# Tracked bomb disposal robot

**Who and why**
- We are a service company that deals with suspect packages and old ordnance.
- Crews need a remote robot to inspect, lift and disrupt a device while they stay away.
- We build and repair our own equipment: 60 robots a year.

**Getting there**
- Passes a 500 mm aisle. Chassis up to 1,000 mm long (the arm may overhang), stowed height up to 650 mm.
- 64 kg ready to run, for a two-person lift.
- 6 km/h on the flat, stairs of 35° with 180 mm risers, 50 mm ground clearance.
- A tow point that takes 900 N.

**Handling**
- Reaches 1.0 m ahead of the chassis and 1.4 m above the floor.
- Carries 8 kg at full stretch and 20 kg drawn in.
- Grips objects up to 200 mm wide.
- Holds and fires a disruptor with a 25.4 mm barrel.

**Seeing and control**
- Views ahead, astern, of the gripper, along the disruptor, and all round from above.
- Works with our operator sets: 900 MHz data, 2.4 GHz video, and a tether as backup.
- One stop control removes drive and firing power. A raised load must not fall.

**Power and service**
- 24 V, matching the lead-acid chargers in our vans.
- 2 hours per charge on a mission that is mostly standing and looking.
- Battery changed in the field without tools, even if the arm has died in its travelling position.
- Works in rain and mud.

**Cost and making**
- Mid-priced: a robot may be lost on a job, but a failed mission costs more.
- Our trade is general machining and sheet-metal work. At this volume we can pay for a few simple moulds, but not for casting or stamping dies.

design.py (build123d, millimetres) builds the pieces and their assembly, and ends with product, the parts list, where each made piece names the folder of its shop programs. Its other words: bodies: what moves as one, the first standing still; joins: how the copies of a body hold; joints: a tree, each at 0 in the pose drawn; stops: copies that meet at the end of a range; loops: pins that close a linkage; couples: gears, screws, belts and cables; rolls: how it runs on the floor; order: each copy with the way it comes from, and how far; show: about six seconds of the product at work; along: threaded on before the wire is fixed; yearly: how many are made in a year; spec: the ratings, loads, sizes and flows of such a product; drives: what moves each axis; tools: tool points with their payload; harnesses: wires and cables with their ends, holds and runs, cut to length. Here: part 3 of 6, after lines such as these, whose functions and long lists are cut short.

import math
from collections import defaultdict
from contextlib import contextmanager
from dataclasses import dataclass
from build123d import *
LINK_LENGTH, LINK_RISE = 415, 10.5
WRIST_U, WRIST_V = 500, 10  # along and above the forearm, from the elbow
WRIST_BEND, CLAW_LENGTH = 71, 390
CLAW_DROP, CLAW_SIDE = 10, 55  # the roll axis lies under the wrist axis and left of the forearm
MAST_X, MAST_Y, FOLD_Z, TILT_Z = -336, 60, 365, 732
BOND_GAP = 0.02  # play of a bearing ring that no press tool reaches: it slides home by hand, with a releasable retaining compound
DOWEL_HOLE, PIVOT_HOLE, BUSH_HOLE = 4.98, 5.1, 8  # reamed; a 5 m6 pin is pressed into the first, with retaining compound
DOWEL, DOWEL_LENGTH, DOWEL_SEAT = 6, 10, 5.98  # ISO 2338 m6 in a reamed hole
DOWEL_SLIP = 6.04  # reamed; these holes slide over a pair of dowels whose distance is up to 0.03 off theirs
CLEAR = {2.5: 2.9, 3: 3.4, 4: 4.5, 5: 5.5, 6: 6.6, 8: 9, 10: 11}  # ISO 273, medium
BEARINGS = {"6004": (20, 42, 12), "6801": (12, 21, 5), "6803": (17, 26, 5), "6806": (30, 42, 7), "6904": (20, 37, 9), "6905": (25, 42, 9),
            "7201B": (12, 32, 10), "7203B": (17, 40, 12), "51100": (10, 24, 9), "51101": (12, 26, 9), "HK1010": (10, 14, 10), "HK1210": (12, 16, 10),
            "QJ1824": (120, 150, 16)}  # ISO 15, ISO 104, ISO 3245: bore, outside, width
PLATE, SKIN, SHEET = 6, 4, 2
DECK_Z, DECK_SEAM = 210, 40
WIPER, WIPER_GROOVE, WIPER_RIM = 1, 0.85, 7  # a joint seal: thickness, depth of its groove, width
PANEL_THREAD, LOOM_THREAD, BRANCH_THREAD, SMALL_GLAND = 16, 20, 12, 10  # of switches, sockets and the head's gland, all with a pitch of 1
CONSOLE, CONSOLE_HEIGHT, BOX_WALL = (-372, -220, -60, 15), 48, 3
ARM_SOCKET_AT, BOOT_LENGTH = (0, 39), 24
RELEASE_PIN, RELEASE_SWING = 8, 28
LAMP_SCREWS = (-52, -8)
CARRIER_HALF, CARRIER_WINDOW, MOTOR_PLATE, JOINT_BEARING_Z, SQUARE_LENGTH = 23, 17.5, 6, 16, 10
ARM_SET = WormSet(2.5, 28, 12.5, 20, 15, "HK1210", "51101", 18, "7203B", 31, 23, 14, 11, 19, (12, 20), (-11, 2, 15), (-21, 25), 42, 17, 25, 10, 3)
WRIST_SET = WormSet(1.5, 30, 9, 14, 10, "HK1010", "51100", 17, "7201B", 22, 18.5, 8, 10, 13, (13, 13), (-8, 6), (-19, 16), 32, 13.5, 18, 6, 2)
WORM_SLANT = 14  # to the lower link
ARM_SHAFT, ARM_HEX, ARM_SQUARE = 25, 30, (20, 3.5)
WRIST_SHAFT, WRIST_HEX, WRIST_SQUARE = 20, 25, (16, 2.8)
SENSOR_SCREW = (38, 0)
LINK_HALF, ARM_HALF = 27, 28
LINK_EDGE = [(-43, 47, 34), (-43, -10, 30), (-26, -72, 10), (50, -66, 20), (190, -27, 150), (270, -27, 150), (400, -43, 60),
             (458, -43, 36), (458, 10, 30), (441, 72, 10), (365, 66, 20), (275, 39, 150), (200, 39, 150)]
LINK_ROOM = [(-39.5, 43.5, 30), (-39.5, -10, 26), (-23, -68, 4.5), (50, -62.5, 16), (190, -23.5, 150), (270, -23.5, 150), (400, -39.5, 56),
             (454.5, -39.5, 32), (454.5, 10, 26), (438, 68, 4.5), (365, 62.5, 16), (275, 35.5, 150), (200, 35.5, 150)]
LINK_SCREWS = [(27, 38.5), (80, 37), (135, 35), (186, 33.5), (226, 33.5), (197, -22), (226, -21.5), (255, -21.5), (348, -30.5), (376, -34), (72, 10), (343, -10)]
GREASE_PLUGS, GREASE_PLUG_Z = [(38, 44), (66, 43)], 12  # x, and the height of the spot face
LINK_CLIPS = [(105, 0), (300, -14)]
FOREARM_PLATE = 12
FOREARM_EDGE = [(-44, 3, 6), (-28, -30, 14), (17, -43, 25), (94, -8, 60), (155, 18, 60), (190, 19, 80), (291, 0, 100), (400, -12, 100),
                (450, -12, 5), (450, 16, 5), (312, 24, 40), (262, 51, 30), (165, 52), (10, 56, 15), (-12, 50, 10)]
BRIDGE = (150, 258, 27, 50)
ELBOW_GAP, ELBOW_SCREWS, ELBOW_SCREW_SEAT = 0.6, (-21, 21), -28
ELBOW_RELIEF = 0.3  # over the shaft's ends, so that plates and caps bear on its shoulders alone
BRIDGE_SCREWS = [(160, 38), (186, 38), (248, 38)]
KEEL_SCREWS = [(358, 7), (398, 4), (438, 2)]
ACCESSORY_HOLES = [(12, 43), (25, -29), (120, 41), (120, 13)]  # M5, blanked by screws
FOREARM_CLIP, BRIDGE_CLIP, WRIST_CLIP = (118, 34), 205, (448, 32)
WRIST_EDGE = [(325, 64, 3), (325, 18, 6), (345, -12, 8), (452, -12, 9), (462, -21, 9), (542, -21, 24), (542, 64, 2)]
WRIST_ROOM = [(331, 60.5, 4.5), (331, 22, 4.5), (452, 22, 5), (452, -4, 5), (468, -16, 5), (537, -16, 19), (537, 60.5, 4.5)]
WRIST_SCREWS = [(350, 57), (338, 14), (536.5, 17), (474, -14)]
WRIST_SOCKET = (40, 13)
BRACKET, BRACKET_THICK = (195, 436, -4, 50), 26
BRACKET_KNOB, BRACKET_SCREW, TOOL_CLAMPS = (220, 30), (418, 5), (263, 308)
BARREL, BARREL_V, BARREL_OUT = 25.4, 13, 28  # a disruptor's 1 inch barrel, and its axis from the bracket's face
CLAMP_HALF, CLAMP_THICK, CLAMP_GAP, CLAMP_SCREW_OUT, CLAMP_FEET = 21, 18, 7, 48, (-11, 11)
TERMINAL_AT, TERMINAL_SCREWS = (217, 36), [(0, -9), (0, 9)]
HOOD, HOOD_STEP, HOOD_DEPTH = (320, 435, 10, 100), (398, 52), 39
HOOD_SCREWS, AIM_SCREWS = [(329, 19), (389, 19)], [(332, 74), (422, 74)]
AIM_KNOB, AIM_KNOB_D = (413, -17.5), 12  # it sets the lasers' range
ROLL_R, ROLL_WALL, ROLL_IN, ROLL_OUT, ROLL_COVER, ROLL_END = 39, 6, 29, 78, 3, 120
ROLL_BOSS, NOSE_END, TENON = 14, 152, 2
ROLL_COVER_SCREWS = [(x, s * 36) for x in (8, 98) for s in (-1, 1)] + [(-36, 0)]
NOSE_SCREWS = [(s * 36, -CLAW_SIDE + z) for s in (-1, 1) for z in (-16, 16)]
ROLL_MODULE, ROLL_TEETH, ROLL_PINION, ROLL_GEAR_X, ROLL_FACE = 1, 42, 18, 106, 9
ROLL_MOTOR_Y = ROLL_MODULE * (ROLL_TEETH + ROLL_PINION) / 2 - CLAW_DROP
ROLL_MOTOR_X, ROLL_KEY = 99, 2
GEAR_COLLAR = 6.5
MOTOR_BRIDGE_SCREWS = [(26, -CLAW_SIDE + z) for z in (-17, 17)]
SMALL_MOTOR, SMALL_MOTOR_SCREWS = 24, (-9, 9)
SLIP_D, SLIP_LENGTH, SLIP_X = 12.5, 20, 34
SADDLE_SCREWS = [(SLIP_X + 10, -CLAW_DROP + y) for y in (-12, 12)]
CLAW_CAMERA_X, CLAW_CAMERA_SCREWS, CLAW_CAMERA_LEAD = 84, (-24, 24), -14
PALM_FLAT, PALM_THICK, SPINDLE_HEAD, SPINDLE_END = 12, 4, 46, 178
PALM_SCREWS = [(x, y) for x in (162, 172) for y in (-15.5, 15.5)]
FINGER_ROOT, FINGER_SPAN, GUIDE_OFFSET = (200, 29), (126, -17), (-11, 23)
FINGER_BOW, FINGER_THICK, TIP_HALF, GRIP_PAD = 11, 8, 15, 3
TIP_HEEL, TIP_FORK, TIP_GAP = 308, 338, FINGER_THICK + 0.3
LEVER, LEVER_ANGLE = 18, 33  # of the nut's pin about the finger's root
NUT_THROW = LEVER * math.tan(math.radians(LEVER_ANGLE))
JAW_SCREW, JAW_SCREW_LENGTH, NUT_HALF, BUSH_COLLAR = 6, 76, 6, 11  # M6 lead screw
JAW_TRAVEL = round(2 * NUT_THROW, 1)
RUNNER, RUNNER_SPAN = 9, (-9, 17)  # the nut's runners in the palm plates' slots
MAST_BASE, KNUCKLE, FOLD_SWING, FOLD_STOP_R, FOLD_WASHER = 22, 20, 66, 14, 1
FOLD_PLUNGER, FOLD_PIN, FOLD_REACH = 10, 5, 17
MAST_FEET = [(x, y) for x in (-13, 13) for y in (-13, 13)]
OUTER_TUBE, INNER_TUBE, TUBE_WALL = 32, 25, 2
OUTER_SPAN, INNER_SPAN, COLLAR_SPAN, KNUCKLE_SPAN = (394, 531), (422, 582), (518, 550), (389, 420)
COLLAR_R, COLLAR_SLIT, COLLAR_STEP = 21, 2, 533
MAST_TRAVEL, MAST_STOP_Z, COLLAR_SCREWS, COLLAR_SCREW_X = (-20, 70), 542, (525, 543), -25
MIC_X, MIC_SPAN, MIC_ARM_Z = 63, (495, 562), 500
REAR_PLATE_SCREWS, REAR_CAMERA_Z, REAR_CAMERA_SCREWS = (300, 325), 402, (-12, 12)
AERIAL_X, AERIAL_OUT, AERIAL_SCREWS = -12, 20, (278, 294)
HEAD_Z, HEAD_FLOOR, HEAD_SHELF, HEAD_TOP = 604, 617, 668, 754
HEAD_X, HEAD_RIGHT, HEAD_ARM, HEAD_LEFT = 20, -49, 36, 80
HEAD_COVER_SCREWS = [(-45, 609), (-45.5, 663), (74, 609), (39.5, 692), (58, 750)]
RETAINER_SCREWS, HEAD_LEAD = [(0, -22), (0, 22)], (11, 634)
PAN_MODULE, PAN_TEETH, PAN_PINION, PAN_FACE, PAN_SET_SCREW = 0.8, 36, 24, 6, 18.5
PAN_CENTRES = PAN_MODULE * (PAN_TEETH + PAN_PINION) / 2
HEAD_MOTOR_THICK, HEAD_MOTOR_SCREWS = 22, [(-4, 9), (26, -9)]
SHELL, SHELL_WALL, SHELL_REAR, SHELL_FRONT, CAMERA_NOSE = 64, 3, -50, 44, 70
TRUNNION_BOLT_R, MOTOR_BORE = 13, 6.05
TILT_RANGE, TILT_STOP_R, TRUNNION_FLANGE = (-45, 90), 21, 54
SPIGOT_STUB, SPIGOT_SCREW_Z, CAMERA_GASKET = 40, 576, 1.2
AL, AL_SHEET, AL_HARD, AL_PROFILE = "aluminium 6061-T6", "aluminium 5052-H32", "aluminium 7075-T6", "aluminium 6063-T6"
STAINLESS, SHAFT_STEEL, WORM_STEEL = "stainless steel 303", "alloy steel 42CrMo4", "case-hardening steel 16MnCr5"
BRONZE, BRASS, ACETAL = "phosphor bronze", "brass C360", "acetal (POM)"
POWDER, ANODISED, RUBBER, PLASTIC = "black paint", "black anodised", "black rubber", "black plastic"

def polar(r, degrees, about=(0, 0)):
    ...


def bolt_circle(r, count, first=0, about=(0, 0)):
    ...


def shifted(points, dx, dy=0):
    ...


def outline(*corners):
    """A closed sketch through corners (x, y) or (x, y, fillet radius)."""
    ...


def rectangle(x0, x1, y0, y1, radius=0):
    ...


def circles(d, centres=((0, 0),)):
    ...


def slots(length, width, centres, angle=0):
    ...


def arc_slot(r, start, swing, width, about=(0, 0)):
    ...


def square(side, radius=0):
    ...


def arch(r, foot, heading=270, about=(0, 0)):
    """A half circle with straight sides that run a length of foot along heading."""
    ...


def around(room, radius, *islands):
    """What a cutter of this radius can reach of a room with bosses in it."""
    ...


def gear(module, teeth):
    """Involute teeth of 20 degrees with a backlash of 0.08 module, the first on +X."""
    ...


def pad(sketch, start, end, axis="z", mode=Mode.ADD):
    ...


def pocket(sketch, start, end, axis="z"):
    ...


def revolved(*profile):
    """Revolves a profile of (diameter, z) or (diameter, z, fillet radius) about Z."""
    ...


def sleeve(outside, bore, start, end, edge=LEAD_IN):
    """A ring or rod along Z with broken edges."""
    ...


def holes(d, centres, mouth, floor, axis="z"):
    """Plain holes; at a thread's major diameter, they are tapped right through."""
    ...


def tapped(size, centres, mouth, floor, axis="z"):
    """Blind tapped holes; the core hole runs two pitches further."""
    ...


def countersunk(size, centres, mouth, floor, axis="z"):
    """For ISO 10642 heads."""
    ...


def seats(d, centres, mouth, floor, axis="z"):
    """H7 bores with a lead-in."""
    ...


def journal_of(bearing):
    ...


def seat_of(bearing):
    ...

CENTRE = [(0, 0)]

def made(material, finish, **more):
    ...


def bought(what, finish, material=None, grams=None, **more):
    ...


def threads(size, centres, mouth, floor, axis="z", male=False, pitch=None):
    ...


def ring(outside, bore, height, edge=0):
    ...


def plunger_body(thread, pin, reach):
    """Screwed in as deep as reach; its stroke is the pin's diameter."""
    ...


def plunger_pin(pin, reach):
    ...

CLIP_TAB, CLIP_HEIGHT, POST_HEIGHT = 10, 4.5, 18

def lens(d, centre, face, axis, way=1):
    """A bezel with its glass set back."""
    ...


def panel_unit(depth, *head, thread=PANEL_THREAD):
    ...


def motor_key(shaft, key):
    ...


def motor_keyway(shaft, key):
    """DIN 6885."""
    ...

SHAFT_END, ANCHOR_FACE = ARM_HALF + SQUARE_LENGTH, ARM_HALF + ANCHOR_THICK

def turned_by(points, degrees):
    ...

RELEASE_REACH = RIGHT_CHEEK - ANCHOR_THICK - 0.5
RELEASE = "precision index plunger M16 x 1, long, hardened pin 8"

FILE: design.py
@bought(RELEASE, PLASTIC, "steel", 30)
def make_release_pin():
    return plunger_pin(RELEASE_PIN, RELEASE_REACH)


def push_pull_socket(thread, depth):
    bore = thread - 4
    return panel_unit(depth, (thread + 4, 0), (thread + 4, 3), (bore, 3), (bore, -2.9), (bore + 1, -2.9), (bore + 1, -5), (0, -5), thread=thread)


def boot_of(thread, angle):
    return Pos(0, 0, thread) * Rot(-angle, 0, 0)


def push_pull_plug(thread, angle):
    nose = thread - 4
    with BuildPart() as plug:
        revolved((0, 3), (nose - 1, 3), (nose - 1, -5), (nose - 0.2, -5), (nose + 0.6, -3.5), (nose + 0.6, -3), (nose - 0.1, -3), (nose - 0.1, 3),
                 (thread, 3), (thread, 1.45 * thread, 0.2 * thread), (0, 1.45 * thread))
        for a in (0, 60, 120):  # the slits between the latch fingers
            pocket(slots(thread, 1.2, CENTRE, a), -5, 3)
        with Locations(boot_of(thread, angle)):
            Cone(0.4 * thread, 0.3 * thread, BOOT_LENGTH, align=(Align.CENTER, Align.CENTER, Align.MIN))
    return plug.part


ARM_PLUG, LINK_PLUG, WRIST_PLUG = (LOOM_THREAD, 45), (BRANCH_THREAD, 90), (BRANCH_THREAD, 0)


@bought("sealed push-pull socket with leads, 26 poles of 5 A, M20 x 1", "stainless steel", "brass", 32, threads=threads(LOOM_THREAD, CENTRE, 0, -6, male=True, pitch=1))
def make_arm_socket():
    return push_pull_socket(LOOM_THREAD, 16)


@bought("sealed push-pull plug, angled, 26 poles of 5 A", PLASTIC, "brass", 48)
def make_arm_plug():
    return push_pull_plug(*ARM_PLUG)


@bought("sealed push-pull socket with leads, 10 poles of 5 A, M12 x 1", "stainless steel", "brass", 9, threads=threads(BRANCH_THREAD, CENTRE, 0, -6, male=True, pitch=1))
def make_branch_socket():
    return push_pull_socket(BRANCH_THREAD, 8)


@bought("sealed push-pull plug, angled, 10 poles of 5 A", PLASTIC, "brass", 16)
def make_link_plug():
    return push_pull_plug(*LINK_PLUG)


@bought("sealed push-pull plug, straight, 10 poles of 5 A", PLASTIC, "brass", 14)
def make_wrist_plug():
    return push_pull_plug(*WRIST_PLUG)


LEAD_PLUG, LAMP_SOCKET, AIM_SOCKET = 28, (9, -30), (80, -17.5)


@bought("straight plug M8, 4 poles", PLASTIC, "brass", 7, threads=threads(8, CENTRE, 0, -6, male=True, pitch=1))
def make_lead_plug():
    with BuildPart() as plug:
        revolved((0, -6), (8, -6), (8, 0), (11, 0), (11, LEAD_PLUG - 6), (7, LEAD_PLUG), (0, LEAD_PLUG))
    return plug.part


@bought("twin LED work lamp 12 V 6 W", ANODISED, "aluminium", 55, threads=threads(8, [LAMP_SOCKET], -14, -7, pitch=1))
def make_turret_lamps():
    with BuildPart() as lamps:
        pad(rectangle(LAMP_SCREWS[0] - 5, LAMP_SCREWS[1] + 5, -14, 5, 3), 0, 18, "x")
        for y in (-39, -21):
            lens(16, (y, -4.5), 18, "x")
        holes(CLEAR[4], [(y, 0) for y in LAMP_SCREWS], 18, 0, "x")
        holes(8, [LAMP_SOCKET], -14, -7)
    return lamps.part


# ================================================================ lower link and wrist housing
def both_ends(points):
    """The elbow's drive is the shoulder's, after half a turn about the link's middle."""
    return list(points) + [(LINK_LENGTH - p[0], -p[1], *p[2:]) for p in points]


LINK_CARRIER_SCREWS, LINK_DOWELS = (both_ends(turned_by([(x, -ARM_SET.centres) for x in row], WORM_SLANT)) for row in (ARM_SET.fixings, ARM_SET.dowels))
WRIST_CARRIER_SCREWS, WRIST_DOWELS = ([(WRIST_U - x, WRIST_V + WRIST_SET.centres) for x in row] for row in (WRIST_SET.fixings, WRIST_SET.dowels))


def half_shell(side, half, edge, room, screws, pivots, bearing, carrier_screws, dowels, posts, takes_heads):
    """One side of a gear case, split on the arm's middle plane."""
    bore, outside, width = BEARINGS[bearing]
    pad(outline(*edge), 0, side * half)
    pocket(around(outline(*room), 4.2, (9, screws)), 0, side * JOINT_BEARING_Z)
    pocket(around(outline(*room), 4.2, (9, screws + posts), (outside + 7, pivots)), side * JOINT_BEARING_Z, side * CARRIER_HALF)
    if posts:
        tapped(3, posts, side * JOINT_BEARING_Z, side * (JOINT_BEARING_Z + 6))
    seats(seat_of(bearing), pivots, side * JOINT_BEARING_Z, side * (JOINT_BEARING_Z + width))
    holes(bore + 2 * WIPER_RIM, pivots, 0, side * (JOINT_BEARING_Z + width + WIPER_GROOVE))
    holes(bore + 3, pivots, 0, side * half)
    holes(DOWEL_SLIP, dowels, side * half, side * CARRIER_HALF)
    countersunk(5, carrier_screws, side * half, side * CARRIER_HALF)
    if takes_heads:
        countersunk(3, screws, side * half, 0)
    else:
        tapped(3, screws, 0, side * 10)


def link_half(side):
    half_shell(side, LINK_HALF, LINK_EDGE, LINK_ROOM, LINK_SCREWS, both_ends(CENTRE), "6905", LINK_CARRIER_SCREWS, LINK_DOWELS,
               both_ends(turned_by([SENSOR_SCREW], WORM_SLANT)) if side > 0 else [], side < 0)


@made(AL, ANODISED)
def make_link_right_half():
    with BuildPart() as half:
        link_half(-1)
    return half.part


@made(AL, ANODISED)
def make_link_left_half():
    with BuildPart() as half:
        link_half(1)
        holes(BRANCH_THREAD, [(LINK_LENGTH / 2, 0)], LINK_HALF, 0)
        holes(4, shifted(LINK_CLIPS, 0, CLIP_TAB), LINK_HALF, CARRIER_HALF)
        for x, face in GREASE_PLUGS:
            holes(9, [(x, GREASE_PLUG_Z)], face + 2, face, "y")
            holes(4, [(x, GREASE_PLUG_Z)], face, face - 6, "y")
    return half.part


def wrist_half(side):
    half_shell(side, ARM_HALF, WRIST_EDGE, WRIST_ROOM, WRIST_SCREWS, [(WRIST_U, WRIST_V)], "6904", WRIST_CARRIER_SCREWS, WRIST_DOWELS,
               [(WRIST_U - SENSOR_SCREW[0], WRIST_V)] if side > 0 else [], side > 0)
    tapped(6, KEEL_SCREWS, side * ARM_HALF, side * (ARM_HALF - 15))


@made(AL, ANODISED)
def make_wrist_right_half():
    with BuildPart() as half:
        wrist_half(1)
        holes(4, shifted([WRIST_CLIP], 0, CLIP_TAB), ARM_HALF, CARRIER_HALF)
        holes(BRANCH_THREAD, [WRIST_SOCKET], WRIST_EDGE[0][0], WRIST_ROOM[0][0], "x")
    return half.part


@made(AL, ANODISED)
def make_wrist_left_half():
    with BuildPart() as half:
        wrist_half(-1)
    return half.part


# ================================================================ forearm and tool bracket
FOREARM_FACE = ARM_HALF + FOREARM_PLATE
BRACKET_FACE = FOREARM_FACE + BRACKET_THICK
CLAMP_SCREWS = [(x, BARREL_V + y) for x in TOOL_CLAMPS for y in CLAMP_FEET]


def elbow_screws(side):
    return [(y, side * (ARM_HALF + FOREARM_PLATE / 2)) for y in ELBOW_SCREWS]


def forearm_side(side, start, end):
    """A length of the forearm's side. It is split across the elbow, so that plate and cap clamp the shaft's square between two vees"""
    pad(outline(*FOREARM_EDGE), side * ARM_HALF, side * FOREARM_FACE)
    pocket(Rot(0, 0, 45) * square(*ARM_SQUARE), side * ARM_HALF, side * (SHAFT_END + ELBOW_RELIEF))
    pad(rectangle(start, end, -60, 60), -FOREARM_FACE, FOREARM_FACE, mode=Mode.INTERSECT)


def forearm_plate(side):
    forearm_side(side, ELBOW_GAP / 2, WRIST_U)
    tapped(5, elbow_screws(side), 0, 14, "x")
    countersunk(5, BRIDGE_SCREWS, side * FOREARM_FACE, side * ARM_HALF)
    countersunk(6, KEEL_SCREWS, side * FOREARM_FACE, side * ARM_HALF)


def elbow_cap(side):
    with BuildPart() as cap:
        forearm_side(side, -50, -ELBOW_GAP / 2)
        holes(CLEAR[5], elbow_screws(side), -50, 0, "x")
        holes(9, elbow_screws(side), -50, ELBOW_SCREW_SEAT, "x")
    return cap.part


@made(AL_HARD, ANODISED)
def make_elbow_right_cap():
    return elbow_cap(1)


@made(AL_HARD, ANODISED)
def make_elbow_left_cap():
    return elbow_cap(-1)


@made(AL_HARD, ANODISED)
def make_forearm_right_plate():
    with BuildPart() as plate:
        forearm_plate(1)
        holes(8, [BRACKET_KNOB], FOREARM_FACE, ARM_HALF)
        holes(5, [BRACKET_SCREW, *ACCESSORY_HOLES], FOREARM_FACE, ARM_HALF)
    return plate.part


@made(AL_HARD, ANODISED)
def make_forearm_left_plate():
    with BuildPart() as plate:
        forearm_plate(-1)
        holes(4, shifted([FOREARM_CLIP], 0, -CLIP_TAB), -FOREARM_FACE, -ARM_HALF)
        holes(3, shifted(TERMINAL_SCREWS, *TERMINAL_AT), -FOREARM_FACE, -ARM_HALF)
    return plate.part


@made(AL, ANODISED)
def make_forearm_bridge():
    with BuildPart() as bridge:
        pad(rectangle(*BRIDGE), -ARM_HALF, ARM_HALF)
        pocket(rectangle(BRIDGE[0] + 4, BRIDGE[1] - 4, -14, 14, 6), BRIDGE[2], BRIDGE[3] - 5, "y")
        holes(5, BRIDGE_SCREWS, ARM_HALF, -ARM_HALF)
        holes(4, [(BRIDGE_CLIP, 0)], BRIDGE[3], BRIDGE[2], "y")
    return bridge.part


@made(AL, ANODISED)
def make_tool_bracket():
    x0, x1, y0, y1 = BRACKET
    with BuildPart() as bracket:
        pad(outline((x0, y0, 26), (x1, y0, 4), (x1, y1, 4), (x0, y1, 20)), FOREARM_FACE, BRACKET_FACE)
        pocket(outline((240, 33, 6), (316, 33, 10), (326, 28, 10), (x1 - 5, 28, 6), (x1 - 5, y1 - 4, 6), (240, y1 - 4, 6)), FOREARM_FACE, BRACKET_FACE - 4)
        holes(CLEAR[8], [BRACKET_KNOB], BRACKET_FACE, FOREARM_FACE)
        holes(CLEAR[5], [BRACKET_SCREW], BRACKET_FACE, FOREARM_FACE)
        tapped(4, HOOD_SCREWS, BRACKET_FACE, BRACKET_FACE - 8)
        holes(CLEAR[5], CLAMP_SCREWS, FOREARM_FACE, BRACKET_FACE)
        holes(9, CLAMP_SCREWS, FOREARM_FACE, BRACKET_FACE - PLATE)
    return bracket.part


@made(AL, ANODISED)
def make_tool_clamp():
    """A slit collar for the barrel, which lies along Z; x runs out from the bracket's face."""
    tip = CLAMP_SCREW_OUT + 8
    with BuildPart() as clamp:
        half = [(0, CLAMP_HALF - 4), (BARREL_OUT + 6, CLAMP_HALF - 4, 6.5), (CLAMP_SCREW_OUT - 8, CLAMP_HALF), (tip, CLAMP_HALF, 1)]
        pad(outline(*half, *[(p[0], -p[1], *p[2:]) for p in half[::-1]]), -CLAMP_THICK / 2, CLAMP_THICK / 2)
        seats(BARREL + 0.1, [(BARREL_OUT, 0)], CLAMP_THICK / 2, -CLAMP_THICK / 2)
        pocket(rectangle(BARREL_OUT, tip, -CLAMP_GAP / 2, CLAMP_GAP / 2), -CLAMP_THICK / 2, CLAMP_THICK / 2)
        holes(CLEAR[8], [(CLAMP_SCREW_OUT, 0)], -CLAMP_HALF, 0, "y")
        holes(8, [(CLAMP_SCREW_OUT, 0)], CLAMP_HALF, 0, "y")
        tapped(5, [(y, 0) for y in CLAMP_FEET], 0, 12, "x")
    return clamp.part


@bought("wing screw M8 x 40, DIN 316", "stainless steel", "stainless steel", 32, threads=threads(8, CENTRE, 0, -40, male=True))
def make_wing_screw():
    with BuildPart() as part:
        revolved((0, -40), (8, -40), (8, 0), (15, 0), (12, 9), (0, 9))
        wing = [(5, 1), (19, 10, 5), (19, 19, 4.5), (9, 19, 4.5), (3, 8)]
        pad(outline(*wing, *[(-p[0], *p[1:]) for p in wing[::-1]]), -1.5, 1.5, "y")
    return part.part


@bought("sealed two-pole spring terminal with lead, for firing wires", PLASTIC, "PA6", 14)
def make_tool_terminals():
    with BuildPart() as block:
        pad(rectangle(-16, 16, -13, 13, 3), 0, 10)
        pad(circles(9, [(-9, 0), (9, 0)]), 10, 20)
        holes(2, [(x, 14) for x in (-9, 9)], -5, 5, "y")
        holes(CLEAR[3], TERMINAL_SCREWS, 10, 0)
    return block.part


def knob(size, length):
    with BuildPart() as part:
        revolved((0, -length), (size, -length), (size, 0), (18, 0), (18, 3), (31, 3), (32, 4), (32, 11), (28, 13), (0, 13))
    return part.part


@bought("knurled knob screw M8 x 36", "stainless steel", "stainless steel", 70, threads=threads(8, CENTRE, -18, -36, male=True))
def make_clamp_knob():
    return knob(8, 36)


@made(AL_SHEET, "#2e2e38 paint")
def make_camera_hood():
    x0, x1, y0, y1 = HOOD
    with BuildPart() as hood:
        pad(outline((y0, SHEET), (y1, SHEET, 2 * SHEET), (y1, SHEET - HOOD_DEPTH), (y1 - SHEET, SHEET - HOOD_DEPTH), (y1 - SHEET, 0, SHEET), (y0, 0)), x0, x1, "x")
        pocket(rectangle(HOOD_STEP[0], x1 + 9, y0 - 9, HOOD_STEP[1], 4), 0, SHEET)
        holes(CLEAR[4], HOOD_SCREWS + AIM_SCREWS, SHEET, 0)
        holes(AIM_KNOB_D + 2, [AIM_KNOB], y1, y1 - SHEET, "y")
    return hood.part


@bought("sealed aiming camera 12 V 2 W with two pointer lasers", ANODISED, "aluminium", 190, threads=threads(4, AIM_SCREWS, 0, -8) + threads(8, [AIM_SOCKET], HOOD[0] + 2, HOOD[0] + 9, "x", pitch=1))
def make_aiming_camera():
    with BuildPart() as camera:
        pad(rectangle(BRACKET[3] + 2, HOOD[3] - 4, -35, 0, 3), HOOD[0] + 2, HOOD[1] - 4, "x")
        lens(22, (81, -17.5), HOOD[1] - 4, "x")
        for z in (-26, -9):
            lens(10, (61, z), HOOD[1] - 4, "x")
        pad(circles(AIM_KNOB_D, [AIM_KNOB]), HOOD[3] - 4, HOOD[3] + 8, "y")
        holes(8, [AIM_SOCKET], HOOD[0] + 2, HOOD[0] + 9, "x")
        holes(4, AIM_SCREWS, 0, -8)
    return camera.part


# ================================================================ roll unit
ROLL_AXIS = [(-CLAW_DROP, -CLAW_SIDE)]
ROLL_FLOOR = -ROLL_IN - 3
NOSE_REAR = ROLL_END - TENON


@made(AL_HARD, ANODISED)
def make_roll_housing():
    with BuildPart() as housing:
        pad(arch(ROLL_R, ROLL_END, 0), -ROLL_IN, -ROLL_OUT)
        pocket(arch(ROLL_R - ROLL_WALL, ROLL_END, 0), ROLL_FLOOR, -ROLL_OUT)
        pad(circles(36), ROLL_FLOOR, -ROLL_IN - ROLL_BOSS)
        pocket(Rot(0, 0, WRIST_BEND) * square(*WRIST_SQUARE), -ROLL_IN, -ROLL_IN - ROLL_BOSS)
        tapped(3, ROLL_COVER_SCREWS, -ROLL_OUT, 7 - ROLL_OUT)
        tapped(3, NOSE_SCREWS, ROLL_END, ROLL_END - 10, "x")
        countersunk(3, SADDLE_SCREWS, -ROLL_IN, ROLL_FLOOR)
        holes(3, [(CLAW_CAMERA_X + x, -CLAW_SIDE) for x in CLAW_CAMERA_SCREWS], -ROLL_R, ROLL_WALL - ROLL_R, "y")
        holes(7, [(CLAW_CAMERA_X + CLAW_CAMERA_LEAD, -CLAW_SIDE - 12)], -ROLL_R, ROLL_WALL - ROLL_R, "y")
    return housing.part


@made(AL_SHEET, ANODISED)
def make_roll_cover():
    with BuildPart() as cover:
        pad(arch(ROLL_R, ROLL_END, 0), 0, ROLL_COVER)
        holes(3.2, ROLL_COVER_SCREWS, ROLL_COVER, 0)
    return cover.part


@made(AL, ANODISED)
def make_roll_nose():
    _, outside, width = BEARINGS["6806"]
    inner = ROLL_R - ROLL_WALL - 0.1
    with BuildPart() as nose:
        pad(rectangle(-ROLL_R, ROLL_R, -ROLL_OUT - ROLL_COVER, -ROLL_IN, 2), ROLL_END, NOSE_END, "x")
        pad(rectangle(-inner, inner, 0.1 - ROLL_OUT, ROLL_FLOOR - 0.1, 2), NOSE_REAR, ROLL_END, "x")
        holes(outside - 4, ROLL_AXIS, NOSE_END, NOSE_REAR, "x")
        seats(seat_of("6806"), ROLL_AXIS, NOSE_END, NOSE_END - width, "x")
        seats(seat_of("6806"), ROLL_AXIS, NOSE_REAR, NOSE_REAR + width, "x")
        holes(CLEAR[3], NOSE_SCREWS, NOSE_END, ROLL_END, "x")
        tapped(4, MOTOR_BRIDGE_SCREWS, NOSE_REAR, NOSE_REAR + 13, "x")
    return nose.part


@made(AL, "aluminium")
def make_motor_bridge():
    with BuildPart() as bridge:
        pad(rectangle(13, 32, -CLAW_SIDE - 22, -CLAW_SIDE + 22, 2), ROLL_MOTOR_X, NOSE_REAR, "x")
        pocket(rectangle(10, 35, -CLAW_SIDE - 13.2, -CLAW_SIDE + 13.2), ROLL_MOTOR_X + 4, NOSE_REAR, "x")
        holes(10.1, [(ROLL_MOTOR_Y, -CLAW_SIDE)], ROLL_MOTOR_X, ROLL_MOTOR_X + 4, "x")
        countersunk(3, [(ROLL_MOTOR_Y, z - CLAW_SIDE) for z in SMALL_MOTOR_SCREWS], ROLL_MOTOR_X + 4, ROLL_MOTOR_X, "x")
        holes(CLEAR[4], MOTOR_BRIDGE_SCREWS, ROLL_MOTOR_X, NOSE_REAR, "x")
    return bridge.part


SMALL_MOTOR_FEET, ROLL_MOTOR_LENGTH, JAW_MOTOR_LENGTH = [(x, 0) for x in SMALL_MOTOR_SCREWS], 76, 72
ROLL_MOTOR = "planetary gear motor 24 mm, 24 V 25 W, 128:1"
JAW_MOTOR = "spindle gear motor 24 mm, 24 V 25 W, 51:1, with thrust bearing and M6 lead screw"


def small_motor(length):
    with BuildPart() as motor:
        revolved((0, -10), (6.1, -10), (6.1, 1.5), (10, 1.5), (10, 0), (SMALL_MOTOR, 0), (SMALL_MOTOR, -32), (SMALL_MOTOR - 1, -32), (SMALL_MOTOR - 1, -length, 1), (0, -length))
        holes(3, SMALL_MOTOR_FEET, 0, -6)
    return motor.part


@bought(ROLL_MOTOR, "steel", "steel", 160, threads=threads(3, SMALL_MOTOR_FEET, 0, -6))
def make_roll_motor():
    return small_motor(ROLL_MOTOR_LENGTH)


@bought(ROLL_MOTOR, "steel", "steel", 6)
def make_roll_motor_shaft():
    with BuildPart() as shaft:
        sleeve(6, 0, -10, 17, 0.3)
        pad(motor_key(6, ROLL_KEY), 8, 16)
    return shaft.part


@bought(JAW_MOTOR, "steel", "steel", 160, threads=threads(3, SMALL_MOTOR_FEET, 0, -6))
def make_jaw_motor():
    return small_motor(JAW_MOTOR_LENGTH)


@bought(JAW_MOTOR, "steel", "steel", 16, threads=threads(JAW_SCREW, CENTRE, JAW_SCREW_LENGTH, 30, male=True))
def make_lead_screw():
    return ring(JAW_SCREW, 0, JAW_SCREW_LENGTH, 0.3)


@dataclass(frozen=True)
class Spur:
    """Teeth from z = 0 to face; the hub runs on to hub_end. Below z = 0 a collar takes set screws from its sides, whose tips enter the shaft's wall."""
    module: float
    teeth: int
    face: float
    bore: float
    hub: float = 0
    hub_end: float = 0
    collar: float = 0
    screw: float = 0
    sides: tuple = ()


ROLL_GEAR = Spur(ROLL_MODULE, ROLL_TEETH, ROLL_FACE, BEARINGS["6806"][0], 33.5, NOSE_REAR - ROLL_GEAR_X, 38, 4, (-1, 1))
ROLL_DRIVER = Spur(ROLL_MODULE, ROLL_PINION, ROLL_FACE + 1, 6.1)
PAN_GEAR = Spur(PAN_MODULE, PAN_TEETH, PAN_FACE, journal_of("6803") + 0.03, 19.8, PAN_FACE + 4, 26, 4, (-1,))
PAN_DRIVER = Spur(PAN_MODULE, PAN_PINION, PAN_FACE, MOTOR_BORE, 13, 23)


def spur_gear(g, blank=False):
    with BuildPart() as wheel:
        pad(circles(g.module * (g.teeth + 2)) if blank else gear(g.module, g.teeth), 0, g.face)
        if g.hub:
            pad(circles(g.hub), g.face, g.hub_end)
        if g.collar:
            pad(circles(g.collar), -GEAR_COLLAR, 0)
        seats(g.bore, CENTRE, max(g.face, g.hub_end), -GEAR_COLLAR)
        for side in () if blank else g.sides:
            holes(g.screw, [(0, -GEAR_COLLAR / 2)], side * g.collar / 2, 0, "x")
    return wheel.part


@made(SHAFT_STEEL, "blackened steel")
def make_roll_gear():
    return spur_gear(ROLL_GEAR)


@made(WORM_STEEL, "blackened steel")
def make_roll_pinion():
    teeth = spur_gear(ROLL_DRIVER)
    with BuildPart() as pinion:
        add(teeth)
        pocket(motor_keyway(6, ROLL_KEY), 0, ROLL_DRIVER.face)
    return pinion.part


def spindle_blank():
    with BuildPart() as blank:
        sleeve(BEARINGS["6806"][0] - BOND_GAP, 0, ROLL_GEAR_X - GEAR_COLLAR, SPINDLE_END)
        sleeve(SPINDLE_HEAD, 0, NOSE_END + 4, SPINDLE_END)
        revolved((0, NOSE_END), (33.5, NOSE_END), (33.5, NOSE_END + 3.5), (34.5, NOSE_END + 4), (0, NOSE_END + 4))
        seats(SMALL_MOTOR + 0.2, CENTRE, ROLL_GEAR_X - GEAR_COLLAR, NOSE_END)
        holes(10.1, CENTRE, NOSE_END, SPINDLE_END)
    return blank.part


@made(AL_HARD, ANODISED)
def make_roll_spindle():
    blank = spindle_blank()
    with BuildPart() as spindle:
        add(blank)
        for side in (-1, 1):
            pocket(rectangle(-SPINDLE_HEAD, SPINDLE_HEAD, side * PALM_FLAT, side * SPINDLE_HEAD), NOSE_END + 4, SPINDLE_END)
        holes(4, [(y, x) for x, y in PALM_SCREWS], PALM_FLAT, -PALM_FLAT, "y")
        holes(CLEAR[3], SMALL_MOTOR_FEET, SPINDLE_END, NOSE_END)
        holes(6.2, SMALL_MOTOR_FEET, SPINDLE_END, NOSE_END + 20)
        holes(ROLL_GEAR.screw + 0.1, [(0, ROLL_GEAR_X - GEAR_COLLAR / 2)], SPINDLE_HEAD, -SPINDLE_HEAD, "x")
    return spindle.part


SLIP_RING = "capsule slip ring 12.5 mm, 12 ways, 2 A"


@bought(SLIP_RING, PLASTIC, "ABS", 8)
def make_slip_ring():
    with BuildPart() as stator:
        sleeve(SLIP_D - 0.1, 0, 0, SLIP_LENGTH)
        holes(6.1, CENTRE, SLIP_LENGTH, 4)
        holes(9.1, CENTRE, SLIP_LENGTH - 2, 4)
    return stator.part


@bought(SLIP_RING, "grey plastic", "ABS", 3)
def make_slip_ring_rotor():
    with BuildPart() as rotor:
        pad(circles(9), 4, SLIP_LENGTH - 2)
        pad(circles(6), 4, SLIP_LENGTH + 3)
    return rotor.part


@made(AL, "aluminium")
def make_slip_ring_saddle():
    with BuildPart() as saddle:
        pad(outline((-17, 0), (17, 0), (17, 12, 2), (8, 33, 4), (-8, 33, 4), (-17, 12, 2)), -6, 6)
        seats(SLIP_D, [(0, CLAW_SIDE + ROLL_FLOOR)], 6, -6)
        tapped(3, [(y + CLAW_DROP, 0) for _, y in SADDLE_SCREWS], 0, 8, "y")
    return saddle.part


@bought("sealed claw camera with LED lamp, 12 V 3 W", ANODISED, "aluminium", 60)
def make_claw_camera():
    with BuildPart() as camera:
        pad(outline((-29, 0), (29, 0), (29, -3), (18, -3), (18, -27, 2), (-6, -27, 4), (-19, -3), (-29, -3)), -19, 19)
        for z in (-9, 9):
            lens(15, (-17, z), 18, "x")
        holes(CLEAR[3], [(x, 0) for x in CLAW_CAMERA_SCREWS], -3, 0, "y")
        pad(circles(6.8, [(CLAW_CAMERA_LEAD, -12)]), 0, ROLL_WALL, "y")
    return camera.part


# ================================================================ claw: y is the way the jaws open
GUIDE_ROOT, TIP_PIVOT = shifted([GUIDE_OFFSET, FINGER_SPAN], *FINGER_ROOT)
GUIDE_PIVOT = shifted([GUIDE_OFFSET], *TIP_PIVOT)[0]
NUT_PIN_Y = FINGER_ROOT[1] - LEVER


@made(AL_HARD, ANODISED)
def make_palm_plate():
    half = [(NOSE_END + 4, 20, 2), (172, 26, 10), (178, 62, 9), (198, 60, 9), (212, 28, 20), (236, 10, 6)]
    with BuildPart() as palm:
        pad(outline(*half, *[(x, -y, r) for x, y, r in half[::-1]]), 0, PALM_THICK)
        holes(CLEAR[4], PALM_SCREWS, PALM_THICK, 0)
        holes(PIVOT_HOLE, [(x, s * y) for x, y in (FINGER_ROOT, GUIDE_ROOT) for s in (-1, 1)], PALM_THICK, 0)
        shut, side = FINGER_ROOT[0] - NUT_THROW, RUNNER / 2 + 0.04
        pocket(rectangle(shut + RUNNER_SPAN[0] - 1, shut + RUNNER_SPAN[1] + JAW_TRAVEL, -side, side, 2.2), 0, PALM_THICK)
    return palm.part


def bowed_link(width, root_d, lever=False):
    chord = Vector(*FINGER_SPAN)
    crown = chord / 2 + chord.normalized().rotate(Axis.Z, 90) * FINGER_BOW
    heading = 270 - LEVER_ANGLE
    with BuildSketch(mode=Mode.PRIVATE) as sketch:
        SlotArc(Edge.make_three_point_arc((0, 0), crown, chord), width)
        Circle(root_d / 2)
        with Locations(FINGER_SPAN):
            Circle(7)
        if lever:
            add(Rot(0, 0, heading) * outline((0, -8), (20, -8, 3), (23.5, -4.5), (23.5, 4.5), (20, 8, 3), (0, 8)))
        offset(amount=3.5)
        offset(amount=-3.5)
    pad(sketch.sketch, -FINGER_THICK / 2, FINGER_THICK / 2)
    if lever:
        pocket(slots(10, PIVOT_HOLE, [polar(LEVER + 4.5, heading)], heading), -FINGER_THICK / 2, FINGER_THICK / 2)
    holes(BUSH_HOLE, [(0, 0), FINGER_SPAN], FINGER_THICK / 2, -FINGER_THICK / 2)


@made(AL_HARD, ANODISED)
def make_finger():
    with BuildPart() as finger:
        bowed_link(13, 19, lever=True)
    return finger.part


@made(AL_HARD, ANODISED)
def make_guide_link():
    with BuildPart() as link:
        bowed_link(7, 14)
    return link.part


@made(AL, "#d9a62e anodised")
def make_finger_tip():
    with BuildPart() as tip:
        pad(outline((318, GRIP_PAD, 3), (CLAW_LENGTH, GRIP_PAD), (CLAW_LENGTH, 10, 3), (342, 20, 30), (321, 42, 6), (TIP_HEEL, 42, 6), (TIP_HEEL, 24, 6)), -TIP_HALF, TIP_HALF)
        pocket(rectangle(TIP_HEEL, TIP_FORK, 0, 50), -TIP_GAP / 2, TIP_GAP / 2)
        holes(PIVOT_HOLE, [TIP_PIVOT, GUIDE_PIVOT], TIP_HALF, -TIP_HALF)
    return tip.part


@made("rubber NBR", RUBBER)
def make_grip_pad():
    with BuildPart() as rubber:
        pad(rectangle(340, CLAW_LENGTH - 1, 1 - TIP_HALF, TIP_HALF - 1, 2), 0, GRIP_PAD)
    return rubber.part


@made(BRONZE, "bronze")
def make_pivot_bush():
    with BuildPart() as bush:
        journal, step = BUSH_HOLE - 0.06, FINGER_THICK / 2 + 0.1
        revolved((PIVOT_HOLE, 0), (journal - 0.6, 0), (journal, 0.3), (journal, step), (BUSH_COLLAR, step), (BUSH_COLLAR, PALM_FLAT), (PIVOT_HOLE, PALM_FLAT))
    return bush.part

@made(BRONZE, "bronze")
def make_tip_bush():  # clamped in the fork; the link turns on it
    with BuildPart() as bush:
        sleeve(BUSH_HOLE - 0.06, 0, -TIP_GAP / 2, TIP_GAP / 2, 0.3)
        holes(PIVOT_HOLE, CENTRE, TIP_GAP / 2, -TIP_GAP / 2)
    return bush.part


@made(BRONZE, "bronze")
def make_jaw_nut():  # its runners take the moment of a load on one finger, so that the screw only pulls
    half, top = PALM_FLAT - 0.1, PALM_FLAT + PALM_THICK
    with BuildPart() as block:
        flank = [(RUNNER_SPAN[0], 16), (NUT_HALF, 16), (NUT_HALF, RUNNER / 2, 4.2), (2 * NUT_HALF, RUNNER / 2)]
        pad(outline(*flank, *[(p[0], -p[1], *p[2:]) for p in flank[::-1]]), -half, half)
        pad(rectangle(*RUNNER_SPAN, -RUNNER / 2, RUNNER / 2, 2.5), -top, top)
        for side in (-1, 1):
            pocket(rectangle(*RUNNER_SPAN, side * RUNNER / 2, side * 16), -FINGER_THICK / 2 - 0.2, FINGER_THICK / 2 + 0.2)
        holes(DOWEL_HOLE, [(0, -NUT_PIN_Y), (0, NUT_PIN_Y)], half, -half)
        holes(JAW_SCREW, CENTRE, *RUNNER_SPAN, "x")
        holes(JAW_SCREW + 0.2, CENTRE, RUNNER_SPAN[1], NUT_HALF, "x")
    return block.part


# ================================================================ mast
@made(AL, ANODISED)
def make_mast_base():
    with BuildPart() as base:
        pad(arch(MAST_BASE, FOLD_Z - DECK_Z, about=(0, FOLD_Z)), -MAST_BASE, MAST_BASE, "y")
        pocket(rectangle(-MAST_BASE, MAST_BASE, FOLD_Z - 24, FOLD_Z + MAST_BASE), -MAST_BASE, FOLD_WASHER, "y")
        pocket(rectangle(-10, 17, DECK_Z + 24, FOLD_Z - 32, 7), MAST_BASE, -8, "y")
        holes(8, [(0, FOLD_Z)], FOLD_WASHER, MAST_BASE, "y")
        holes(DOWEL_HOLE, [(0, FOLD_Z - FOLD_STOP_R)], FOLD_WASHER, MAST_BASE, "y")
        pocket(rectangle(-MAST_BASE, MAST_BASE, FOLD_Z + 6, FOLD_Z + MAST_BASE), MAST_BASE, FOLD_WASHER + FOLD_REACH, "y")  # the plunger's seat
        holes(FOLD_PLUNGER, [(0, FOLD_Z + FOLD_STOP_R)], FOLD_WASHER, MAST_BASE, "y")
        tapped(6, MAST_FEET, DECK_Z, DECK_Z + 13)
        tapped(4, [(0, z) for z in REAR_PLATE_SCREWS], -MAST_BASE, 8 - MAST_BASE, "x")
        tapped(4, [(AERIAL_X, z) for z in AERIAL_SCREWS], -MAST_BASE, 8 - MAST_BASE, "y")
    return base.part


FOLD_LOCK = "spring index plunger M10 x 1, pin 5"


@bought(FOLD_LOCK, "blackened steel", "steel", 14, threads=threads(FOLD_PLUNGER, CENTRE, 0, -FOLD_REACH, male=True, pitch=1))
def make_fold_plunger():  # locks the mast up and folded; the knob takes out the play
    return plunger_body(FOLD_PLUNGER, FOLD_PIN, FOLD_REACH)


@bought(FOLD_LOCK, PLASTIC, "steel", 9)
def make_fold_pin():
    return plunger_pin(FOLD_PIN, FOLD_REACH)


@made("phenolic laminate", "brown plastic")
def make_friction_washer():
    return ring(22, 8.4, FOLD_WASHER)


@made(AL, ANODISED)
def make_mast_knuckle():
    with BuildPart() as knuckle:
        pad(arch(KNUCKLE, KNUCKLE_SPAN[1] - FOLD_Z, 90, (0, FOLD_Z)), -KNUCKLE, 0, "y")
        pad(square(2 * KNUCKLE), *KNUCKLE_SPAN)
        pocket(arc_slot(FOLD_STOP_R, 270.8, FOLD_SWING - 1.6, 5.4, (0, FOLD_Z)), 0, -6, "y")  # the stop pin runs here
        holes(8.1, [(0, FOLD_Z)], -KNUCKLE, 0, "y")
        holes(FOLD_PIN + 0.2, [polar(FOLD_STOP_R, 90 + a, (0, FOLD_Z)) for a in (0, FOLD_SWING)], 0, -6, "y")  # for the plunger
        seats(OUTER_TUBE + 0.1, CENTRE, KNUCKLE_SPAN[1], OUTER_SPAN[0])
    return knuckle.part


@made(AL, ANODISED)
def make_outer_tube():
    with BuildPart() as tube:
        sleeve(OUTER_TUBE, OUTER_TUBE - 2 * TUBE_WALL, *OUTER_SPAN, 0)
    return tube.part


@made(ACETAL, PLASTIC)
def make_mast_bush():  # the collar traps its flange
    with BuildPart() as bush:
        sleeve(OUTER_TUBE - 2 * TUBE_WALL - 0.2, 0, COLLAR_STEP - 40, COLLAR_STEP, 0.3)
        sleeve(OUTER_TUBE - 0.2, 0, OUTER_SPAN[1], COLLAR_STEP, 0.6)
        holes(INNER_TUBE + 0.2, CENTRE, COLLAR_STEP, COLLAR_STEP - 40)
    return bush.part


@made(AL, ANODISED)
def make_inner_tube():
    travel = MAST_TRAVEL[1] - MAST_TRAVEL[0]
    with BuildPart() as tube:
        sleeve(INNER_TUBE, INNER_TUBE - 2 * TUBE_WALL, *INNER_SPAN, 0)
        pocket(slots(travel - 0.3, 4.3, [(0, MAST_STOP_Z - sum(MAST_TRAVEL) / 2)], 90), 5, INNER_TUBE, "x")  # for the stop screw
        holes(4.2, [(0, SPIGOT_SCREW_Z)], INNER_TUBE, -INNER_TUBE, "y")
    return tube.part


@made(AL, ANODISED)
def make_mast_collar():
    with BuildPart() as collar:
        half = [(COLLAR_R, COLLAR_R, 14), (-12, COLLAR_R, 8), (-17, 10, 4.5), (-30, 10, 2)]
        pad(outline(*half, *[(x, -y, r) for x, y, r in half[::-1]]), *COLLAR_SPAN)
        seats(INNER_TUBE + 0.1, CENTRE, COLLAR_SPAN[1], COLLAR_SPAN[0])
        seats(OUTER_TUBE + 0.05, CENTRE, COLLAR_SPAN[0], COLLAR_STEP)
        pocket(rectangle(-31, 0, -COLLAR_SLIT / 2, COLLAR_SLIT / 2), *COLLAR_SPAN)
        pocket(rectangle(-31, 0, -COLLAR_R, COLLAR_R), COLLAR_STEP, COLLAR_STEP + COLLAR_SLIT)  # each half shuts on its own tube
        screws = [(COLLAR_SCREW_X, z) for z in COLLAR_SCREWS]
        holes(CLEAR[4], screws, -10, 0, "y")
        holes(4, screws, 0, 10, "y")
        holes(4, [(0, MAST_STOP_Z)], COLLAR_R, 0, "x")
    return collar.part


@bought("adjustable clamp lever M4 x 20, 32 long", PLASTIC, "stainless steel", 14, threads=threads(4, CENTRE, 0, -20, male=True))
def make_collar_screw():
    with BuildPart() as lever:
        revolved((0, -20), (4, -20), (4, 0), (9, 0), (9, 4), (12, 4), (12, 20, 2), (0, 20))
        pad(slots(28, 8, [(0, -14)], 90), 14, 19)
    return lever.part


@made(AL, ANODISED)
def make_microphone_arm():
    with BuildPart() as arm:
        pad(outline((-22, -21, 16), (18, -21, 12), (MIC_X + 17, -15, 10), (MIC_X + 17, 15, 10), (18, 21, 12), (-22, 21, 16)), 0, 12)
        seats(OUTER_TUBE + 0.1, CENTRE, 12, 0)
        seats(22.1, [(MIC_X, 0)], 12, 0)
        holes(4, [(0, 6)], -22, 0, "x")
        holes(4, [(0, 6)], MIC_X + 17, MIC_X, "x")
    return arm.part


@bought("weatherproof microphone with preamplifier, 12 V", ANODISED, "aluminium", 55)
def make_microphone():
    low, high = MIC_SPAN
    with BuildPart() as microphone:
        revolved((0, low - 32), (11, low - 32), (14, low - 14), (18, low - 14), (18, low), (22, low), (22, high - 8), (26, high - 8), (26, high, 3), (0, high))
    return microphone.part


@made(AL_SHEET, POWDER)
def make_rear_camera_plate():
    with BuildPart() as plate:
        pad(rectangle(-20, 20, REAR_PLATE_SCREWS[0] - 10, REAR_CAMERA_Z + 22, 5), 0, SKIN)
        holes(CLEAR[4], [(0, z) for z in REAR_PLATE_SCREWS], SKIN, 0)
        countersunk(4, [(y, REAR_CAMERA_Z) for y in REAR_CAMERA_SCREWS], SKIN, 0)
    return plate.part


@bought("sealed rear drive camera 12 V 2 W with infrared lamps", ANODISED, "aluminium", 110, threads=threads(4, [(y, 0) for y in REAR_CAMERA_SCREWS], 0, -9, "x"))
def make_rear_camera():
    with BuildPart() as camera:
        pad(square(44, 5), 0, -46, "x")
        lens(32, (0, 0), -46, "x", -1)
        pad(circles(10, [(-18, 0)]), -22, -38)
        holes(4, [(y, 0) for y in REAR_CAMERA_SCREWS], 0, -9, "x")
    return camera.part


AERIAL_TOP = AERIAL_SCREWS[1] + 14


@bought("antenna side mount with coaxial lead", PLASTIC, "ABS", 25, threads=threads(10, [(0, -AERIAL_OUT)], AERIAL_TOP, AERIAL_TOP - 9))
def make_antenna_mount():
    with BuildPart() as mount:
        pad(rectangle(-8, 8, -AERIAL_OUT - 8, 0, 2), AERIAL_SCREWS[0] - 7, AERIAL_TOP)
        holes(CLEAR[4], [(0, z) for z in AERIAL_SCREWS], -AERIAL_OUT - 8, 0, "y")
        holes(10, [(0, -AERIAL_OUT)], AERIAL_TOP, AERIAL_TOP - 9)
    return mount.part


@bought("stub antenna 2.4 GHz", PLASTIC, "ABS", 15, threads=threads(10, CENTRE, 0, -7, male=True))
def make_video_antenna():
    with BuildPart() as antenna:
        revolved((0, -7), (10, -7), (10, 0), (14, 0), (12, 38, 2), (0, 38))
    return antenna.part


# ================================================================ pan-tilt head
SPIGOT_TOP, SPIGOT_EXIT, SPIGOT_R = HEAD_FLOOR + 1 + PAN_FACE, INNER_SPAN[1] + 9, 15
PAN_MOTOR_Z = HEAD_SHELF - BOX_WALL - HEAD_MOTOR_THICK
TILT_MOTOR_Y = HEAD_LEFT - BOX_WALL - HEAD_MOTOR_THICK
TILT_SET_SCREW = TILT_MOTOR_Y - 6


def spigot_blank():
    with BuildPart() as blank:
        sleeve(INNER_TUBE - 2 * TUBE_WALL - 0.1, 0, INNER_SPAN[1] - SPIGOT_STUB, HEAD_Z - 4)
        sleeve(2 * SPIGOT_R, 0, INNER_SPAN[1], HEAD_Z - 4)
        pad(circles(19.8), HEAD_Z - 4, HEAD_Z)
        sleeve(journal_of("6803"), 0, HEAD_Z - 4, SPIGOT_TOP + GEAR_COLLAR)
        seats(SLIP_D, CENTRE, SPIGOT_TOP + GEAR_COLLAR, INNER_SPAN[1] + 2)
    return blank.part


@made(AL, ANODISED)
def make_mast_spigot():
    blank = spigot_blank()
    with BuildPart() as spigot:
        add(blank)
        holes(SMALL_GLAND, [(0, SPIGOT_EXIT)], SPIGOT_R, 0, "y")
        holes(4, [(0, SPIGOT_SCREW_Z)], SPIGOT_R, -SPIGOT_R, "y")
        holes(PAN_GEAR.screw + 0.1, [(0, SPIGOT_TOP + GEAR_COLLAR / 2)], -SPIGOT_R, 0, "x")
    return spigot.part


@made(BRASS, "brass")
def make_pan_gear():
    return spur_gear(PAN_GEAR)


@made(STAINLESS, "stainless steel")
def make_pan_pinion():
    teeth = spur_gear(PAN_DRIVER)
    with BuildPart() as pinion:
        add(teeth)
        holes(3, [(0, PAN_SET_SCREW)], -PAN_DRIVER.hub / 2, 0, "x")
    return pinion.part


@made(AL, ANODISED)
def make_head_body():
    rear = SHEET - HEAD_X
    with BuildPart() as body:
        pad(outline((HEAD_RIGHT, HEAD_Z, 2), (HEAD_LEFT, HEAD_Z, 2), *head_crown(), (HEAD_RIGHT, HEAD_SHELF, 2)), rear, HEAD_X, "x")
        pocket(outline((HEAD_RIGHT + 7, HEAD_FLOOR, 4.5), (HEAD_LEFT - BOX_WALL, HEAD_FLOOR, 4.5), (HEAD_LEFT - BOX_WALL, HEAD_TOP - 8, 4.5),
                       (HEAD_ARM + 7, HEAD_TOP - 8, 4.5), (HEAD_ARM + 7, HEAD_SHELF - BOX_WALL, 3), (HEAD_RIGHT + 7, HEAD_SHELF - BOX_WALL, 4.5)),
               rear, HEAD_X - BOX_WALL, "x")
        seats(seat_of("6803"), CENTRE, HEAD_Z, HEAD_Z + 2 * BEARINGS["6803"][2])
        holes(23, CENTRE, HEAD_Z, HEAD_FLOOR)
        tapped(3, RETAINER_SCREWS, HEAD_Z, HEAD_Z + 7)
        seats(BEARINGS["6801"][1] + BOND_GAP, [(0, TILT_Z)], HEAD_ARM, HEAD_ARM + BEARINGS["6801"][2], "y")
        holes(18, [(0, TILT_Z)], HEAD_ARM, HEAD_ARM + 7, "y")
        holes(DOWEL_SEAT, [(0, TILT_Z - TILT_STOP_R)], HEAD_ARM, HEAD_ARM + 7, "y")
        holes(10, [HEAD_LEAD], HEAD_RIGHT, HEAD_RIGHT + 7, "y")
        tapped(3, HEAD_COVER_SCREWS, rear, rear + 7, "x")
        holes(CLEAR[3], [(y, x - PAN_CENTRES) for x, y in HEAD_MOTOR_SCREWS], HEAD_SHELF, HEAD_SHELF - BOX_WALL)
        holes(CLEAR[3], [(y, TILT_Z - x) for x, y in HEAD_MOTOR_SCREWS], HEAD_LEFT, HEAD_LEFT - BOX_WALL, "y")
    return body.part


def head_crown():
    return [(HEAD_LEFT, HEAD_TOP, 6), (HEAD_ARM, HEAD_TOP, 3), (HEAD_ARM, HEAD_SHELF, 6.5)]


@made(AL_SHEET, ANODISED)
def make_head_cover():
    with BuildPart() as cover:
        pad(outline((HEAD_RIGHT, HEAD_Z, 2), (HEAD_LEFT, HEAD_Z, 2), *head_crown(), (HEAD_RIGHT, HEAD_SHELF, 2)), 0, SHEET)
        holes(3.2, HEAD_COVER_SCREWS, SHEET, 0)
    return cover.part


@made(AL_SHEET, ANODISED)
def make_pan_retainer():
    with BuildPart() as plate:
        pad(rectangle(-17, 17, -27, 27, 8), 0, SHEET)
        holes(23, CENTRE, SHEET, 0)
        holes(CLEAR[3], RETAINER_SCREWS, SHEET, 0)
    return plate.part


HEAD_MOTOR, HEAD_MOTOR_TAIL = "flat self-locking worm gear motor 24 V 4 W, 12 rpm, 1 N m, with a magnetic angle sensor (pulse width) on its output", 62


@bought(HEAD_MOTOR, "zinc steel", "zinc", 140, threads=threads(3, HEAD_MOTOR_SCREWS, -HEAD_MOTOR_THICK, 7 - HEAD_MOTOR_THICK))
def make_head_motor():
    with BuildPart() as motor:
        pad(rectangle(-9, 34, -16, 16, 4), 0, -HEAD_MOTOR_THICK)
        pad(circles(20, [(0, -HEAD_MOTOR_THICK / 2)]), 34, HEAD_MOTOR_TAIL, "x")
        holes(6.1, CENTRE, 0, -12)
        holes(3, HEAD_MOTOR_SCREWS, -HEAD_MOTOR_THICK, 7 - HEAD_MOTOR_THICK)
    return motor.part


@bought(HEAD_MOTOR, "steel", "steel", 5)
def make_head_motor_shaft():
    with BuildPart() as shaft:
        sleeve(6, 0, -12, 11, 0.3)
        pocket(rectangle(-3, 3, -3, -2.5), 2, 11)
    return shaft.part


def trunnion_blank():
    with BuildPart() as blank:
        sleeve(TRUNNION_FLANGE, 0, SHELL / 2, HEAD_ARM - 1, 0.3)
        pad(circles(14.8), HEAD_ARM - 1, HEAD_ARM)
        sleeve(journal_of("6801"), 0, HEAD_ARM - 1, TILT_MOTOR_Y - 1)
        seats(MOTOR_BORE, CENTRE, TILT_MOTOR_Y - 1, SHELL / 2)
    return blank.part


@made(STAINLESS, "stainless steel")
def make_tilt_trunnion():
    blank, (down, up) = trunnion_blank(), TILT_RANGE
    with BuildPart() as trunnion:
        add(blank)
        pocket(arc_slot(TILT_STOP_R, 90 + down + 0.6, up - down - 1.2, DOWEL + 0.5), SHELL / 2, HEAD_ARM)  # for the stop pin
        countersunk(3, bolt_circle(TRUNNION_BOLT_R, 4, 45), HEAD_ARM - 1, SHELL / 2)
        holes(3, [(0, TILT_SET_SCREW)], -6, 0, "x")
    return trunnion.part


CAP_SCREWS = [(SHELL_REAR + 5, 0), (SHELL_FRONT - 5, 0)]
MODULE_SCREWS = [(-18, 0), (18, 0)]
SHELL_BORE = SHELL - 2 * SHELL_WALL
HEAD_LAMPS = [(-19, -19), (19, -19)]
LENS_AT = (0, 6)


@made(AL_PROFILE, "#3a3a40 paint")
def make_camera_shell():
    with BuildPart() as shell:
        pad(square(SHELL, SHELL_WALL), SHELL_REAR, SHELL_FRONT, "x")
        pocket(square(SHELL_BORE), SHELL_REAR, SHELL_FRONT, "x")
        holes(3, bolt_circle(TRUNNION_BOLT_R, 4, 45), SHELL / 2, 0, "y")
        holes(8.2, CENTRE, -SHELL / 2, 0, "y")
        holes(CLEAR[3], CAP_SCREWS + MODULE_SCREWS, -SHELL / 2, 0)
    return shell.part


@made(AL, ANODISED)
def make_camera_back():
    with BuildPart() as cap:
        pad(square(SHELL, SHELL_WALL), SHELL_REAR - 4, SHELL_REAR, "x")
        pad(square(SHELL_BORE - 0.2, 2), SHELL_REAR, SHELL_REAR + 9, "x")
        pocket(rectangle(-25, 25, -18, 25, 6), SHELL_REAR + 9, SHELL_REAR - 1, "x")
        tapped(3, CAP_SCREWS[:1], -SHELL_BORE / 2, 6 - SHELL_BORE / 2)
    return cap.part


@made(AL, ANODISED)
def make_camera_front():
    with BuildPart() as cap:
        pad(square(SHELL, SHELL_WALL), SHELL_FRONT, CAMERA_NOSE, "x")
        pocket(rectangle(SHELL_FRONT + 4, CAMERA_NOSE - 4, -SHELL, SHELL / 2 - 5, 6.5), -SHELL / 2, SHELL / 2, "y")  # leaves the sun visor and the lamps' plate
        pad(square(SHELL_BORE - 0.2, 2), SHELL_FRONT - 9, SHELL_FRONT, "x")
        holes(38.4, [LENS_AT], SHELL_FRONT - 9, CAMERA_NOSE, "x")
        holes(12.5, HEAD_LAMPS, SHELL_FRONT - 9, CAMERA_NOSE, "x")
        tapped(3, CAP_SCREWS[1:], -SHELL_BORE / 2, 6 - SHELL_BORE / 2)
    return cap.part


@made("rubber EPDM", RUBBER)
def make_camera_gasket():  # squeezed between the camera's face and the front cap, round lens and lamps
    with BuildPart() as gasket:
        pad(square(SHELL_BORE - 0.2, 1), 0, CAMERA_GASKET)
        holes(38, [LENS_AT], CAMERA_GASKET, 0)
        holes(12, HEAD_LAMPS, CAMERA_GASKET, 0)
    return gasket.part


@bought("sealing washer 8 x 12 x 1.2", RUBBER, "rubber EPDM", 0.1)
def make_plug_seal():
    return ring(12, 8, CAMERA_GASKET)


@bought("26x zoom camera block with a watertight front and two LED lamps, 12 V 8 W", "dark grey plastic", "PC", 260, threads=threads(3, MODULE_SCREWS, -SHELL_BORE / 2, 7 - SHELL_BORE / 2) + threads(8, CENTRE, -26, -19, "y", pitch=1))
def make_zoom_camera():
    with BuildPart() as camera:
        pad(rectangle(-26, 26, -SHELL_BORE / 2, 27, 2), SHELL_REAR + 10, SHELL_FRONT - 10, "x")
        pad(circles(38, [LENS_AT]), SHELL_FRONT - 10, CAMERA_NOSE - 3, "x")
        lens(38, LENS_AT, CAMERA_NOSE - 3, "x")
        pad(circles(12, HEAD_LAMPS), SHELL_FRONT - 10, CAMERA_NOSE - 1, "x")
        holes(3, MODULE_SCREWS, -SHELL_BORE / 2, 7 - SHELL_BORE / 2)
        holes(8, CENTRE, -26, -19, "y")
    return camera.part


@bought("angled plug M8, 5 poles", "stainless steel", "brass", 9, threads=threads(8, CENTRE, -26, -20, "y", male=True, pitch=1))
def make_camera_plug():
    with BuildPart() as plug:
        pad(circles(8), -20, -SHELL / 2 - 1, "y")
        pad(circles(12), -SHELL / 2 - 1, -SHELL / 2 - 14, "y")
        pad(circles(7, [(0, -SHELL / 2 - 9)]), 0, -12)
    return plug.part


# ================================================================ fitting: every copy's place, body and step of assembly
# Every screw and nut that a tool tightens goes in with thread-locking sealant; flanges, covers and split faces without a gasket get flange sealant.
PLACES, BODIES, JOINS, GROUPS, STEPS = defaultdict(list), defaultdict(list, hull=[]), [], [], [[]]
FORE, AFT, PORT, STARBOARD, UP, DOWN = (1, 0, 0), (-1, 0, 0), (0, 1, 0), (0, -1, 0), (0, 0, 1), (0, 0, -1)
HERE, OVER = Location(), Rot(180, 0, 0)
RIGHT, LEFT, AHEAD = Rot(90, 0, 0), Rot(0, 0, 180) * Rot(90, 0, 0), Plane.YZ.location  # z points that way, y up
